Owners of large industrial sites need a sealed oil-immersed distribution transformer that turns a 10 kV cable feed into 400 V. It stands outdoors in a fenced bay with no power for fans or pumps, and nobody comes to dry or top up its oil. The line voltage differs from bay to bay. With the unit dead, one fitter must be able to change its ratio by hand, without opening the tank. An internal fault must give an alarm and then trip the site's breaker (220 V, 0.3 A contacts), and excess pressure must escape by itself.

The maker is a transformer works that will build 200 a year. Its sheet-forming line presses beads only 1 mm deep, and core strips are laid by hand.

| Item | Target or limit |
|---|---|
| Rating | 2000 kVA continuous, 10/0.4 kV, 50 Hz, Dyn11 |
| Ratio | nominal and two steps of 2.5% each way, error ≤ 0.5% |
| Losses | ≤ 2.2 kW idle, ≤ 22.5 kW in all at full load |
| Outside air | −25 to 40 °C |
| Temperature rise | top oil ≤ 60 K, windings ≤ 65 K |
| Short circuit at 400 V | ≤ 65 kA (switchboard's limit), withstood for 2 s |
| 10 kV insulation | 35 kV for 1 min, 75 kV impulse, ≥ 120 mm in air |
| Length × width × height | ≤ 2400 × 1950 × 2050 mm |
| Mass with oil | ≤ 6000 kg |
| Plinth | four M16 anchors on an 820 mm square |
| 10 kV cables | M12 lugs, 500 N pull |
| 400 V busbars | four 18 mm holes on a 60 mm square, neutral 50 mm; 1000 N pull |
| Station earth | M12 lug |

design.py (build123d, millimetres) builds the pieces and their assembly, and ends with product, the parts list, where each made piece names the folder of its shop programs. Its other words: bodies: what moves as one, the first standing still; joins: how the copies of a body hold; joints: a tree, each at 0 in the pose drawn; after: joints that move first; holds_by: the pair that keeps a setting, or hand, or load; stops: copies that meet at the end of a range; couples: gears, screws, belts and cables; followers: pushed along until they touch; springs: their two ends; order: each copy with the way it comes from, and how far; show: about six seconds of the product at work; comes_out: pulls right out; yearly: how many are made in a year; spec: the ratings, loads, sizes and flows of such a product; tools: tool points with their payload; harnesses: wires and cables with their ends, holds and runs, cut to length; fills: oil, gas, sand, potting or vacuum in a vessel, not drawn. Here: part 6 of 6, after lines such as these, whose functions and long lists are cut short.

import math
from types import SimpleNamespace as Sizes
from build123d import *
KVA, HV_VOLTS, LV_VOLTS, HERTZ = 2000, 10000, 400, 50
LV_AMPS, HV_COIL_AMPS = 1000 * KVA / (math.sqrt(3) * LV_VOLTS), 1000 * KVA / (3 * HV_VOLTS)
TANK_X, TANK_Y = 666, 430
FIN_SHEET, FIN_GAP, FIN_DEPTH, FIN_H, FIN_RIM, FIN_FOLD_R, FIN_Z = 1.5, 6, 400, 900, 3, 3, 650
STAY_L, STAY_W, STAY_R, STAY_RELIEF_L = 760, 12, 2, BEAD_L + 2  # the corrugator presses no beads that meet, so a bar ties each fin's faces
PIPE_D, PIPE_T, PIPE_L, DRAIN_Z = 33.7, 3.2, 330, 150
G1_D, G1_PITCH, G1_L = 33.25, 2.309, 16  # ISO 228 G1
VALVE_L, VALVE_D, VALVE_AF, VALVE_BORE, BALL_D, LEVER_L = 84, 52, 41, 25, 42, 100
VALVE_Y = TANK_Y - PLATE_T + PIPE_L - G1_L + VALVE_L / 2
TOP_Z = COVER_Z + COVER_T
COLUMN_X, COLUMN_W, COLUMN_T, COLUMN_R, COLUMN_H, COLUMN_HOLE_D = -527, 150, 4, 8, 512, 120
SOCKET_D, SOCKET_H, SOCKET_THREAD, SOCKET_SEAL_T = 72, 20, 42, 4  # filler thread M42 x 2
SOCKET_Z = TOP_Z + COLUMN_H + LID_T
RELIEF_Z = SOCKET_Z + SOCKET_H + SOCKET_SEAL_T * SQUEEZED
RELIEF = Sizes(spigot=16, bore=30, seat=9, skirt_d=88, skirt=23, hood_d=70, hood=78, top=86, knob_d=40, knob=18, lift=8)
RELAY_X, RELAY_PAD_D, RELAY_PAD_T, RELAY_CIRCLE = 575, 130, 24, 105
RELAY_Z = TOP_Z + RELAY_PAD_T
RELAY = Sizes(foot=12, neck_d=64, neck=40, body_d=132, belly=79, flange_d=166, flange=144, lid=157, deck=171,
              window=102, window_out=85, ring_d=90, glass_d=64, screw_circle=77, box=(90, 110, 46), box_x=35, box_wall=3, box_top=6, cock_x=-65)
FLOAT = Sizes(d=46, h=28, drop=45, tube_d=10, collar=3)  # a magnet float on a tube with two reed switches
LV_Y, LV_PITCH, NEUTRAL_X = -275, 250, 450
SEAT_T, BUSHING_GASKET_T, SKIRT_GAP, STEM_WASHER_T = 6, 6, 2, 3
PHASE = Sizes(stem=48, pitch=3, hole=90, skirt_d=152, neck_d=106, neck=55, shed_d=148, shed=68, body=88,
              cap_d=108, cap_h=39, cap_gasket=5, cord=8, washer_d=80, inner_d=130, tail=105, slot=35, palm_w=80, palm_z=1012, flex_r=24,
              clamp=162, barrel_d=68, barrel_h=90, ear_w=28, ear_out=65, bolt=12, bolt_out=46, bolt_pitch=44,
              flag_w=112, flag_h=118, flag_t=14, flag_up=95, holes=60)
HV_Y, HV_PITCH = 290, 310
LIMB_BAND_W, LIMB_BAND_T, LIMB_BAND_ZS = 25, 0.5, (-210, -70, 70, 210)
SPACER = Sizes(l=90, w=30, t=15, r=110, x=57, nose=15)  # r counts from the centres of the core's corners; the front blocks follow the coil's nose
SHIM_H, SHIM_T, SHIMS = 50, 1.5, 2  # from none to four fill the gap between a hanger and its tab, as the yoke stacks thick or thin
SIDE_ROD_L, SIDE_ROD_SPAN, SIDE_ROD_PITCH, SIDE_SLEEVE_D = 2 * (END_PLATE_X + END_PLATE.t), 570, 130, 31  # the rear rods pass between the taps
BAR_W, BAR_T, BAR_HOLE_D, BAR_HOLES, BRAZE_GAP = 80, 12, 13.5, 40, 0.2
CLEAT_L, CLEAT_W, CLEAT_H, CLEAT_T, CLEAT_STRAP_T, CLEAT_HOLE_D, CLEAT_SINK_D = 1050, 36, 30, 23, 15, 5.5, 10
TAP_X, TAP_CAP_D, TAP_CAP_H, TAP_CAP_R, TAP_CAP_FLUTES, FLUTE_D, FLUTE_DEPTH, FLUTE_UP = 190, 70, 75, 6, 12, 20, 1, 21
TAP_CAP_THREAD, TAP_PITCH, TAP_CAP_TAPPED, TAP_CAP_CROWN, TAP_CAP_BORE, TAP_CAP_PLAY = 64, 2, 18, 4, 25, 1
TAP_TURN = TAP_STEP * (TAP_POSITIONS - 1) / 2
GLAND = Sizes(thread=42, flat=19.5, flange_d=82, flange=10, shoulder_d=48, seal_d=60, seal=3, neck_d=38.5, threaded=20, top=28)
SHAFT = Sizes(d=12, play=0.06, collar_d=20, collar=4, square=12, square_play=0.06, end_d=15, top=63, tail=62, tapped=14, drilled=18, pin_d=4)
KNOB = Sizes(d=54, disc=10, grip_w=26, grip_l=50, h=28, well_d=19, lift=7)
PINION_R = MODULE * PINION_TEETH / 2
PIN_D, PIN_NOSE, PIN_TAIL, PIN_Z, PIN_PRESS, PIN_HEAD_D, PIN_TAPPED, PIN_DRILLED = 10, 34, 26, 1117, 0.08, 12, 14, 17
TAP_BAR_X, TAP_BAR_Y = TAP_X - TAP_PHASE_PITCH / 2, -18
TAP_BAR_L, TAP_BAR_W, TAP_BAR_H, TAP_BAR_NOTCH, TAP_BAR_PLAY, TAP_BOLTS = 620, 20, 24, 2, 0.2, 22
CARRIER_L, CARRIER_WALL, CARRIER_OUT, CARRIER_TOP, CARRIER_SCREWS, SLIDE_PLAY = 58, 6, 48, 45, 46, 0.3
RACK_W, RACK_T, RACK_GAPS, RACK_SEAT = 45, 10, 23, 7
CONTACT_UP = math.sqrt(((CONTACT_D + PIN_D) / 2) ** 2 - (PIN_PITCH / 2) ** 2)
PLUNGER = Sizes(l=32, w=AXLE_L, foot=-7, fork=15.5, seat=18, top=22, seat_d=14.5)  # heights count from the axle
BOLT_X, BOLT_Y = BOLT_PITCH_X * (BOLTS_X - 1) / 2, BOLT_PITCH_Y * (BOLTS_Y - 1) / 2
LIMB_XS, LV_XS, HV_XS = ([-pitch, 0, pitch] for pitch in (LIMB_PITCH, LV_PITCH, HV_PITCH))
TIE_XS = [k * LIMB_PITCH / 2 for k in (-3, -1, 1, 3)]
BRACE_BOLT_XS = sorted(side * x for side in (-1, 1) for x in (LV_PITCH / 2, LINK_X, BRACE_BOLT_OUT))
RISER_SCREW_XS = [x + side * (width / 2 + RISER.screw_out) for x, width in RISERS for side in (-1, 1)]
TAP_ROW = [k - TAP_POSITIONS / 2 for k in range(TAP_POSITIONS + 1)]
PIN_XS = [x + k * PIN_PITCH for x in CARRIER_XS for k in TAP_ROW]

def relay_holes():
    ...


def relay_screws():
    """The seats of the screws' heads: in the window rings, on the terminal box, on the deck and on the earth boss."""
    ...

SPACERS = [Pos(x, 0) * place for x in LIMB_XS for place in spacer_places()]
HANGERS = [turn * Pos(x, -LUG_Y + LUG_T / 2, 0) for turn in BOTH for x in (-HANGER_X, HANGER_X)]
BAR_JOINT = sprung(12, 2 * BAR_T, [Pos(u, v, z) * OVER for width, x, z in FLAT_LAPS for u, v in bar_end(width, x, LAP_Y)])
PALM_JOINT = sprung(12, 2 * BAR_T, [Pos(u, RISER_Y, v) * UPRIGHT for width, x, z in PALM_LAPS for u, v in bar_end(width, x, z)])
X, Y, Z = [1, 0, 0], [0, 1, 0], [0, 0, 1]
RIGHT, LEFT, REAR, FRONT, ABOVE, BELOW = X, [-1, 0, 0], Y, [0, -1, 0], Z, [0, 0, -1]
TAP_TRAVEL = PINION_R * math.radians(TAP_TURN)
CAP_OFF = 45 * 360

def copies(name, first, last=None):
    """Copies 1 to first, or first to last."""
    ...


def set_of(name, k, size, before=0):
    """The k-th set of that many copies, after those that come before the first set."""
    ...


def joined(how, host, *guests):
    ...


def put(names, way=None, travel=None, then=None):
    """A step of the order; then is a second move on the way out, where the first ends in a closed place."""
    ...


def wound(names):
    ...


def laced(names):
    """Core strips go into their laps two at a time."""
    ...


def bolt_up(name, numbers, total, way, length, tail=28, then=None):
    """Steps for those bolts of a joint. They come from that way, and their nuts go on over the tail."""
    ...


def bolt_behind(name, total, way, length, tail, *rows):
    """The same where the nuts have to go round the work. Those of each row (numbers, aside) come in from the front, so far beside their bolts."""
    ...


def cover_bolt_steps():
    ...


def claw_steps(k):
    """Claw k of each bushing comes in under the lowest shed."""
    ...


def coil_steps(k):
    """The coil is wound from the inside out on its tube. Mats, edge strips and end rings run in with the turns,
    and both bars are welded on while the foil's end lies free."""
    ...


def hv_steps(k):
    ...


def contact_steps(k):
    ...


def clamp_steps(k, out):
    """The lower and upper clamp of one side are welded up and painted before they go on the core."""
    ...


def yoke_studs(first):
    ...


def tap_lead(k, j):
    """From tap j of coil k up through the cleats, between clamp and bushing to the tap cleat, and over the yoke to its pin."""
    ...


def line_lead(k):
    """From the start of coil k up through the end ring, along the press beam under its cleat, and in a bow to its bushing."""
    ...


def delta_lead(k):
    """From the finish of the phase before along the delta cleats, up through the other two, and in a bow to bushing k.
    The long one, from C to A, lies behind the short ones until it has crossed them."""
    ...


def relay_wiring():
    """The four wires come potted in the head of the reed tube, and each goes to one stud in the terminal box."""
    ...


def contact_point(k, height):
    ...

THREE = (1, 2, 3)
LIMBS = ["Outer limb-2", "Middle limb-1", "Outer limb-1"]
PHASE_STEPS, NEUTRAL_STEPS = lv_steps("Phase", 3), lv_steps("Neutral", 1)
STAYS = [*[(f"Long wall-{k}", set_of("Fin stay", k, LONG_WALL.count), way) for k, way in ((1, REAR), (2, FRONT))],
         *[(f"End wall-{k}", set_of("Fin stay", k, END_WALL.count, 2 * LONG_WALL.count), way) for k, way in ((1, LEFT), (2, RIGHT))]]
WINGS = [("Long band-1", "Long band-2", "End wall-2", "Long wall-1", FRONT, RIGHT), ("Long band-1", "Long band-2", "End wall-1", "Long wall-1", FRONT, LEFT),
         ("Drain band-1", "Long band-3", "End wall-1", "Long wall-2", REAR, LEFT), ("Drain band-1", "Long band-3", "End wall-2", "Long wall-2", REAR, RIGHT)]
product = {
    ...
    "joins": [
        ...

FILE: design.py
        *[[f"Spacer block-{k}", "Coil support-2" if place.position.Y < -SPACER.w else "Coil support-1", "glue"] for k, place in enumerate(SPACERS, 1)],
        *joined("glue", "HV winding-2", *copies("Phase barrier", 2)),
        # Each sleeve is glued at one end and stops short at the other, so that it takes none of its rod's pressure
        *[join for k in (1, 2) for join in joined("glue", f"Coil support-{k}", *set_of("Tie sleeve", k, len(TIE_XS)))],
        *joined("glue", "End plate-1", *copies("Side sleeve", 4)),
        *[join for k in THREE for join in ([f"Stem pin-{k}", f"HV stem-{k}", "press"], [f"Contact axle-{k}", f"Contact plunger-{k}", "press"])],
        *joined("press", "Tap bar-1", *copies("Tap pin", len(PIN_XS))),
        ["Index pin-1", "Tap knob-1", "press"], ["Cross pin-1", "Tap pinion-1", "press"], ["Cross pin-1", "Tap shaft-1", "press"],
    ],
    "joints": [
        {"name": "cap", "type": "screw", "on": "frame", "moves": "cap", "at": [TAP_X, 0, TOP_Z],
         "axis": Z, "pitch": TAP_PITCH, "range": [0, CAP_OFF], "comes_out": True},
        {"name": "tap", "type": "hinge", "on": "frame", "moves": "shaft", "at": [TAP_X, 0, TOP_Z], "axis": Z, "range": [-TAP_TURN, TAP_TURN],
         "after": {"cap": CAP_OFF, "knob": KNOB.lift}, "holds_by": ["Index pin-1", "Tap gland-1"]},
        {"name": "knob", "type": "slide", "on": "shaft", "moves": "knob",
         "at": [TAP_X, 0, TOP_Z + GLAND.top], "axis": Z, "range": [0, KNOB.lift], "after": {"cap": CAP_OFF}},
        {"name": "rack", "type": "slide", "on": "frame", "moves": "rack", "at": [TAP_BAR_X, TAP_BAR_Y, PIN_Z], "axis": X, "range": [-TAP_TRAVEL, TAP_TRAVEL]},
        *[{"name": f"contact {k}", "type": "slide", "on": "rack", "moves": f"contact {k}", "at": contact_point(k, CONTACT_UP), "axis": Z, "range": [0, 3]}
          for k in THREE],
        *[{"name": f"ring {n}", "type": "hinge", "on": f"contact {k}", "moves": f"ring {n}", "at": contact_point(k, CONTACT_UP), "axis": Y}
          for k in THREE for n in (2 * k - 1, 2 * k)],
        # The tank's pressure lifts the poppet against the valve's own spring, which is left undrawn
        {"name": "relief", "type": "slide", "on": "frame", "moves": "poppet",
         "at": [COLUMN_X, 0, RELIEF_Z + RELIEF.top], "axis": Z, "range": [0, RELIEF.lift], "holds_by": "load"},
        {"name": "float", "type": "slide", "on": "frame", "moves": "float",
         "at": [RELAY_X, 0, RELAY_Z + RELAY.lid], "axis": BELOW, "range": [0, FLOAT.drop], "holds_by": "load"},
        {"name": "drain", "type": "hinge", "on": "frame", "moves": "lever", "at": [0, VALVE_Y, DRAIN_Z],
         "axis": X, "range": [0, 90], "holds_by": ["Drain lever-1", "Drain valve-1"]},
    ],
    "stops": [
        *[{"joint": "tap", "at": end, "between": ["Index pin-1", "Tap gland-1"]} for end in (-TAP_TURN, TAP_TURN)],
        {"joint": "knob", "at": 0, "between": ["Tap knob-1", "Tap shaft-1"]},
        {"joint": "knob", "at": KNOB.lift, "between": ["Tap knob-1", "Knob washer-1"]},
        {"joint": "relief", "at": 0, "between": ["Relief poppet-1", "Relief valve-1"]},
        {"joint": "float", "at": 0, "between": ["Relay float-1", "Gas relay-1"]},
        {"joint": "float", "at": FLOAT.drop, "between": ["Relay float-1", "Reed tube-1"]},
    ],
    "couples": [{"follows": "rack", "drive": "tap", "ratio": math.radians(PINION_R), "between": ["Tap rack-1", "Tap pinion-1"]}],
    "followers": [{"joint": f"contact {k}", "between": [f"Contact ring-{2 * k}", *copies("Tap pin", 6 * k - 5, 6 * k)], "toward": -1} for k in THREE],
    "springs": [
        {"copy": "Knob spring-1", "from": ["knob", [TAP_X, 0, TOP_Z + GLAND.top + KNOB.disc]], "to": ["shaft", [TAP_X, 0, TOP_Z + SHAFT.top]]},
        *[{"copy": f"Contact spring-{k}", "from": [f"contact {k}", contact_point(k, CONTACT_UP + PLUNGER.seat)],
           "to": ["rack", contact_point(k, CARRIER_TOP + RACK_SEAT)]} for k in THREE],
    ],
    # Supply: the network, 10 kV, 115 A, on the three HV stems; the phases are A, B, C from right to left. Each stem has two lugs, with one lead in each:
    # the line lead to the start of its own coil, and a delta lead from a finish. A finishes at B, B at C, C at A (67 A, 70 A on the lowest tap, 25 mm2).
    # The foils are wound the other way round, which makes it Dyn11.
    # Taps: six leads a coil, 2 to 7, are bolted to the fixed tap pins, of which a pair of contact rings bridges two: from left to right 500, 488, 476, 464
    # or 452 turns. No lead moves with the rack.
    # Load: 400 V, 2887 A, from each foil by finish bar, link, flexible, palm and stem to its flag; the start bars meet in the star bar, which goes to the neutral.
    # Control: the gas relay's alarm and trip switches (220 V, 0.3 A) have two wires each to its terminals. The station's cable comes in
    # by the gland and ends there, with its earth core on the boss in the box.
    # Protection: the station's HV fuses or breaker, which the relay trips; the unit has no fuse of its own.
    # Earth: from the core by one strap, and from the end plates by their bolts, to the clamps; by the hangers and their bare shims to the cover,
    # by the bond strap to the tank, and to the station at two bosses.
    "harnesses": [
        *[route(k) for route in (line_lead, delta_lead) for k in range(3)],
        *[tap_lead(k, j) for k in range(3) for j in range(len(TAP_ROW))],
        relay_wiring(),
    ],
    "order": [
        # Tank
        *[{"group": f"stayed {wall}", "steps": [put(wall), put(stays, way, FIN_DEPTH / 2 + STAY_W)]} for wall, stays, way in STAYS],
        put(copies("Base channel", 2)), put("Earth boss-1", RIGHT, 60), put("Earth boss-2", LEFT, 60),
        put("Floor-1", ABOVE, 20), put(copies("Locator", 4), ABOVE, 20),
        put(copies("End band", 2), ABOVE, 20), put(["Long band-1", "Drain band-1"], ABOVE, 120), put("Drain pipe-1", REAR, 20),
        put(copies("Corner strip", 4), ABOVE, 20), put(copies("Long band", 2, 3), ABOVE, 20), put(copies("End band", 3, 4), ABOVE, 120),
        put(copies("Long rim", 2), ABOVE, 20), put(copies("End rim", 2), ABOVE, 20), put([*copies("Long stop bar", 2), *copies("End stop bar", 2)], ABOVE, 20),
        put("@stayed Long wall-1", FRONT, 60), put("@stayed Long wall-2", REAR, 60),
        *[step for k, (_, _, _, _, out, inward) in enumerate(WINGS, 1) for step in (
            {"group": f"wing {k}",
             "steps": [put(f"Wing post-{k}"), put(f"Wing rail-{k}", BELOW, 50), put(f"Wing rail-{k + 4}", ABOVE, 50), put(f"Wing plate-{k}", inward, 20)]},
            put(f"@wing {k}", out, 450))],
        put("@stayed End wall-1", RIGHT, 60), put("@stayed End wall-2", LEFT, 60),
        put([*copies("Gusset", 2), *copies("Lifting hook", 2)], FRONT, 450), put([*copies("Gusset", 3, 4), *copies("Lifting hook", 3, 4)], REAR, 450),
        put(copies("Gusset", 5, 6), RIGHT, 450), put(copies("Gusset", 7, 8), LEFT, 450),
        put(copies("Long fin rod", 4), FRONT, 250), put(copies("Long fin rod", 5, 8), REAR, 250),
        put(copies("End fin rod", 4), RIGHT, 250), put(copies("End fin rod", 5, 8), LEFT, 250),
        put(["Sign plate-1", "Backing plate-1"], FRONT, 40), put("Cover gasket-1", ABOVE, 20),
        # Coils, bushings, clamps and the tap changer are built aside
        *[steps(k) for steps in (coil_steps, hv_steps, contact_steps) for k in THREE], *PHASE_STEPS.groups, *NEUTRAL_STEPS.groups,
        {"group": "tap strip", "steps": [
            put("Tap bar-1"), put(copies("Tap pin", len(PIN_XS)), REAR, 50), put(copies("Contact carrier", 3), RIGHT, TAP_BAR_L),
            *[put(f"@contact {k}", ABOVE, 50) for k in THREE], put(copies("Contact spring", 3), ABOVE, 50),
            put("Tap rack-1", ABOVE, 20), put(copies("Rack washer", 6), ABOVE, 25), put(copies("Rack screw", 6), ABOVE, 25)]},
        {"group": "tap shaft", "steps": [put("Tap shaft-1"), put(copies("Shaft seal", 2), BELOW, 80)]},
        {"group": "tap knob", "steps": [put("Tap knob-1"), put("Index pin-1", BELOW, 20)]},
        {"group": "tap changer", "steps": [
            put("Tap gland-1"), put("Gland gasket-1", ABOVE, 50), put("@tap shaft", ABOVE, 100), put("Tap pinion-1", BELOW, 50), put("Cross pin-1", RIGHT, 60),
            put("Tap hanger-1", BELOW, 50), put(copies("Tap hanger washer", 2), BELOW, 10), put(copies("Tap hanger bolt", 2), BELOW, 85),
            put("@tap strip", FRONT, 80), put(copies("Tap bar washer", 2), FRONT, 40), put(copies("Tap bar bolt", 2), FRONT, 80)]},
        *clamp_steps(1, REAR), *clamp_steps(2, FRONT),
        *[{"group": f"end plate {k}", "steps": [put(f"End plate-{k}"), put(f"End block-{k}", way, 20)]} for k, way in ((1, RIGHT), (2, LEFT))],
        # The cleats get their bolts before they go on, as the heads end up shut in
        {"group": "lead cleat", "steps": [put("Lead cleat-1"), put(copies("Short cleat bolt", 6), FRONT, 60)]},
        {"group": "middle cleat", "steps": [put("Middle cleat-1"), put(copies("Short cleat bolt", 7, 14), FRONT, 60),
                                            put(copies("Cleat post", 2), REAR, 60), put(copies("Cleat nut", 13, 14), REAR, 25)]},
        {"group": "tap cleat", "steps": [put("Tap cleat-1"), put(copies("Long cleat bolt", 6), BELOW, 110)]},
        # Cover
        {"group": "cover", "steps": [
            put("Cover-1"), put("Cover insert-1", ABOVE, 20), put([*copies("Cover tab", 4), "Gas collar-1"], BELOW, 20),
            put([*copies("Phase seat", 3), "Neutral seat-1", "Relay pad-1", *copies("Lifting lug", 4), *copies("HV seat", 3), "Column-1"], ABOVE, 20),
            put(copies("Claw stud", 9), ABOVE, 20),
            put(copies("Thermometer pocket", 2), ABOVE, 130), put("Column top-1", ABOVE, 20),
            put("Filler socket-1", ABOVE, 20), put(copies("Gauge stub", 2), FRONT, 20),
            *PHASE_STEPS.steps, *NEUTRAL_STEPS.steps,
            put(copies("HV gasket", 3), ABOVE, 80), *[put(f"@HV bushing {k}", ABOVE, 200) for k in THREE],
            *[step for k in THREE for step in claw_steps(k)]]},
        # Core and coils
        {"group": "active part", "steps": [
            put(copies("Core foot", 3)), put(copies("Foot pad", 3), ABOVE, 20), put("Yoke-1", ABOVE, 20),
            laced(LIMBS), wound(copies("Limb band", 3 * len(LIMB_BAND_ZS))),
            put("Clamp pad-1", REAR, 20), put("Clamp pad-2", FRONT, 20), put("@lower clamp 1", REAR, 150), put("@lower clamp 2", FRONT, 150), *yoke_studs(1),
            *[put(set_of(name, k, 3), ABOVE, 25, [0, out, 0]) for k, out in ((1, -120), (2, 120)) for name in ("Foot washer", "Foot bolt")],
            wound(copies("Lower yoke band", 2)), put(copies("Coil support", 2), ABOVE, 780), put(set_of("Spacer block", 1, len(SPACERS)), ABOVE, 750),
            put("@coil 2", ABOVE, 750), put(copies("Phase barrier", 2), ABOVE, 750), put("@coil 1", ABOVE, 750), put("@coil 3", ABOVE, 750),
            put([*copies("Core packing", 6), *copies("End packing", 6)], ABOVE, 750),
            # The side rods are tightened in full once the top yoke is clamped, and again after drying. The end plates' bolts follow each time,
            # in holes that leave the plates room to move with the coils.
            put("@end plate 1", LEFT, 100), put("@end plate 2", RIGHT, 100),
            put(copies("Side sleeve", 4)[::2], REAR, 80), put(copies("Side sleeve", 4)[1::2], FRONT, 140), put(copies("Side rod", 4), RIGHT, SIDE_ROD_L),
            *[put(set_of(name, k, 4), way, 40) for k, way in ((1, LEFT), (2, RIGHT)) for name in ("Side washer", "Side nut")],
            *[put(set_of(name, k, 2), BELOW, 65, [0, out, 0]) for k, out in ((1, -240), (2, 240)) for name in ("End plate washer", "End plate bolt")],
            put(copies("Tie sleeve", 8), ABOVE, 750), put(set_of("Spacer block", 2, len(SPACERS)), ABOVE, 250),
            put("Press beam-1", REAR, 280), put("Press beam-2", FRONT, 410), put(copies("Tie rod", 8), ABOVE, 650),
            *[put(copies(name, first, first + 3), BELOW, 45, [0, out, 0])
              for first, out in ((1, 120), (5, -120)) for name in ("Tie washer", "Tie nut", "Tie lock nut")],
            *[put(copies(name, 9, 16), ABOVE, 90) for name in ("Tie washer", "Tie nut", "Tie lock nut")], put(copies("Tie nut", 17, 24), ABOVE, 60),
            laced(["Top yoke-1"]), put(copies("Clamp pad", 3, 4), ABOVE, 150), put("@upper clamp 1", ABOVE, 150), put("@upper clamp 2", ABOVE, 150),
            put("Earth strap-1", ABOVE, 130),
            *[put(set_of(name, k, 4, before), ABOVE, 35, [0, out, 0])
              for k, out in ((1, 120), (2, -120)) for name, before in (("Tie washer", 16), ("Tie nut", 24))], *yoke_studs(5),
            wound(copies("Upper yoke band", 2)), *bolt_up("Strap", [1], 1, ABOVE, 25, 20, [0, -120, 0]),
            put(copies("Yoke bridge", 2), ABOVE, 120), *bolt_up("Bridge", (1, 2), 4, ABOVE, 80, 20, [0, -120, 0]),
            *bolt_up("Bridge", (3, 4), 4, ABOVE, 80, 20, [0, 120, 0]),
            put("Star bar-1", ABOVE, 180), put("Neutral link-1", ABOVE, 180),
            put("Bar brace-1", FRONT, 170), *bolt_up("Brace", range(1, len(BRACE_BOLT_XS) + 1), len(BRACE_BOLT_XS), BELOW, 90),
            put(copies("Star cleat", 4), ABOVE, 180), *bolt_behind("Star cleat", 4, ABOVE, 70, 20, ((1, 2), CLEAT_W), ((3, 4), -CLEAT_W)),
            put(copies("Outer link", 2), FRONT, 90), put([*copies("Outer flexible", 2), "Middle flexible-1", "Neutral flexible-1"], ABOVE, 100),
            *bolt_up("Bar", range(1, len(BAR_JOINT.faces) + 1), len(BAR_JOINT.faces), BELOW, 45, 16),
            *bolt_up("Link", (1, 2), 2, BELOW, 80),
            put("Riser cleat-1", ABOVE, 140), put("Riser strap-1", ABOVE, 140), put(copies("Riser screw", len(RISER_SCREW_XS)), FRONT, 130),
            put("@lead cleat", REAR, 20), put(copies("Cleat screw", 2), REAR, 65), put("@middle cleat", REAR, 60), put(copies("Cleat screw", 3, 4), REAR, 65),
            *[put(copies(name, 2), REAR, 65) for name in ("Post washer", "Post screw")],
            put(copies("Delta cleat", 2), REAR, 20), put(copies("Delta screw", 4), REAR, 105),
            put("@tap cleat", ABOVE, 80), *bolt_up("Tap cleat", (1, 2), 2, ABOVE, 100, 20, [0, 120, 0]),
            # The tap changer stands on blocks on the yoke. The leads are joined to the coils, laid into the open notches, crimped and bolted to its pins;
            # then the straps shut the cleats.
            put("@tap changer", ABOVE, 60), put(copies("Tap lug", len(PIN_XS)), REAR, 20),
            *[put(copies(name, len(PIN_XS)), REAR, 50) for name in ("Tap lug washer", "Tap lug bolt")],
            put(copies("Line cleat", 3), ABOVE, 250), put(copies("Line cleat bolt", 6), BELOW, 75, [0, 150, 0]),
            put([*copies("Tap strap", 3), *copies("Delta strap", 2)], ABOVE, 40, [0, 200, 0]), put(copies("Long cleat bolt", 7, 8), BELOW, 110),
            put(copies("Cleat nut", 15, 28), ABOVE, 30, [0, 200, 0]), put(copies("Lead strap", 2), REAR, 40), put(copies("Cleat nut", 12), REAR, 25),
            # The cover comes down over the tap changer's gland, whose nut draws it up, and the blocks are pulled out.
            # The lock screws' holes are then drilled through the nut.
            put("@cover", ABOVE, 260), put("Gland nut-1", ABOVE, 70), put(copies("Gland lock screw", 2), ABOVE, 70),
            put("Tap dial-1", ABOVE, 50), put("@tap knob", ABOVE, 50),
            put("Knob spring-1", ABOVE, 30), put("Knob washer-1", ABOVE, 10), put("Knob lock washer-1", ABOVE, 10), put("Knob bolt-1", ABOVE, 15),
            *[put(shim, LEFT if hanger.position.X < 0 else RIGHT, 200) for shim, hanger in zip(copies("Hanger shim", 4 * SHIMS), HANGERS * SHIMS)],
            *[step for k, hanger in enumerate(HANGERS, 1) for step in bolt_up("Hanger", [k], 4, FRONT if k < 3 else REAR, 55, 28, [hanger.position.X, 0, 0])],
            *bolt_behind("Palm", len(PALM_JOINT.faces), FRONT, 45, 17,
                         ((1, 2, 3, 4, 13, 14), BAR_W), ((5, 7), -BAR_W / 2), ((6, 8), BAR_W / 2), ((9, 10, 11, 12), -BAR_W)),
            *[put(set_of("Cable lug", k, 3), BELOW, 30) for k in (1, 2)], put(copies("Lug washer", 3), BELOW, 25), put(copies("HV nut", 3), BELOW, 25),
            put(copies("Foot cushion", 4), BELOW, 20)]},
        # The active part is dried and retightened before tanking; the drain valve's thread is sealed with tape
        put("@active part", ABOVE, 1100),
        *cover_bolt_steps(), put("Bond strap-1", REAR, 60), *bolt_up("Bond", [1], 1, ABOVE, 50, 20, [0, BOLT_Y, 0]),
        put(["Drain valve-1", "Drain lever-1"], REAR, 120), put("Plug seal-1", REAR, 20), put("Drain plug-1", REAR, 30),
        put("Relay gasket-1", ABOVE, 20), put(["Gas relay-1", *copies("Relay window", 2), "Relay cock-1", "Relay box top-1",
                                               "Reed tube-1", "Relay float-1", "Relay terminals-1", *copies("Relay screw", len(relay_screws()))], ABOVE, 80),
        *[put(f"{name}-{k}", ABOVE, 36, [x, y, 0]) for k, (x, y) in enumerate(relay_holes(), 1) for name in ("Relay washer", "Relay bolt")],
        put(copies("Screw seal", 2), FRONT, 20), put("Gauge frame-1", FRONT, 20),
        *[put(f"{name}-1", FRONT, 30) for name in ("Gauge scale", "Gauge gasket", "Sight glass")],
        put(copies("Screw seal", 3, 4), FRONT, 20), put(copies("Hollow screw", 2), FRONT, 50), put("Gauge guard-1", FRONT, 90),
        put("Filler seal-1", ABOVE, 20), put(["Relief valve-1", "Relief poppet-1"], ABOVE, 30),
        put(copies("Pocket nipple", 2), ABOVE, 20), put(copies("Pocket cap", 2), ABOVE, 20), put("Tap cap-1", ABOVE, 80),
        put("Rating plate-1", FRONT, 20), put(copies("Plate screw", 4), FRONT, 15),
        *[put(name, way, 50) for k, way in ((1, RIGHT), (2, LEFT)) for name in (*set_of("Earth washer", k, 2), f"Earth bolt-{k}")],
    ],
    "show": [
        {"move": {"cap": CAP_OFF}, "seconds": 1.2},
        {"move": {"knob": KNOB.lift}, "seconds": 0.4},
        {"move": {"tap": TAP_TURN}, "seconds": 0.8},
        {"move": {"tap": -TAP_TURN}, "seconds": 1.4},
        {"move": {"tap": 0}, "seconds": 0.8},
        {"move": {"knob": 0}, "seconds": 0.3},
        {"move": {"drain": 90, "relief": RELIEF.lift, "float": FLOAT.drop}, "seconds": 0.7},
        {"move": {"drain": 0, "relief": 0, "float": 0, "cap": 0}, "seconds": 1},
    ],
    # Filled in a vacuum chamber up to the sight glass, and shut at the air's pressure with the oil at 55 C, so that the fins work both ways:
    # the gas is at +13 kPa under full load on a 40 C day, and at -29 kPa when idle at -25 C. Cock, filler and drain are opened only with the oil
    # at 55 C or warmer. A tank that has to be shut colder is filled, and 0.8 litres for each kelvin less are then pumped out at the drain.
    "fills": [{"in": "Floor-1", "of": "mineral oil", "litres": 1100}],
    "spec": {
        "size": [2148, 1732, 1845],
        "grams": 5_100_000,
        "volts": HV_VOLTS, "amps": round(math.sqrt(3) * HV_COIL_AMPS), "hz": HERTZ, "ka": 2.3, "bil_kv": 75, "watts_lost": 20240, "cooling": "ONAN",
        "ip": "IP00",  # the terminals are bare; the tank is sealed
        "mates": [
            ["Phase porcelain-1", "bushing 1/3150"], ["Cover insert-1", "tank hole 1/3150", [LV_XS[0], LV_Y, TOP_Z], Z],
            ["Neutral porcelain-1", "bushing 1/1250"], ["Cover insert-1", "tank hole 1/1250", [NEUTRAL_X, LV_Y, TOP_Z], Z],
            ["HV porcelain-1", "bushing 24/250"], ["HV seat-1", "tank hole 24/250", [HV_XS[0], HV_Y, TOP_Z + SEAT_T], Z],
            ["Phase palm-1", "bar end 80"], ["Neutral palm-1", "bar end 60"], ["Phase flag-1", f"holes {PHASE.holes}"],
            ["HV stem-1", "stud M12"], ["Cable lug-1", "lug M12"], ["Earth boss-1", "M12"], ["Drain valve-1", "G1"], ["Filler socket-1", "M42x2"],
        ],
        # Cover, core and coils lift out together once the oil is lowered and the cover bolts are off
        "swap": {"pull": Z, "grip": "Lifting lug-1", "release": "Cover bolt-1", "live": False, "tools": True},
        "work": [{"drive": "tap", "by": "hand", "out": "rack", "travel": 2 * TAP_TRAVEL, "newtons": 220}],
        "flows": [
            {"of": "mineral oil", "bar": 0.45, "in": [0, TANK_Y, DRAIN_Z], "out": [0, VALVE_Y + VALVE_L / 2 - G1_L - 1, DRAIN_Z],
             "open": {"drain": 90}, "shut": {"drain": 0}, "bore": 20},
            {"of": "air", "bar": 0.3, "in": [COLUMN_X, 0, SOCKET_Z], "out": [COLUMN_X, 2 - SOCKET_D / 2, RELIEF_Z + RELIEF.skirt - 6],
             "open": {"relief": RELIEF.lift}, "shut": {"relief": 0}, "bore": 6},
        ],
        # The relief valve's pressure on the tank; the whole unit on four hooks; cover, core and coils on four lugs; a line's pull on a terminal
        "loads": [
            {"in": "Floor-1", "bar": 0.3},
            {"on": "Lifting hook-1", "newtons": 12400, "way": Z}, {"on": "Lifting lug-1", "newtons": 7400, "way": Z},
            {"on": "Phase flag-1", "newtons": 1000, "way": FRONT}, {"on": "HV stem-1", "newtons": 500, "way": REAR},
        ],
    },
}
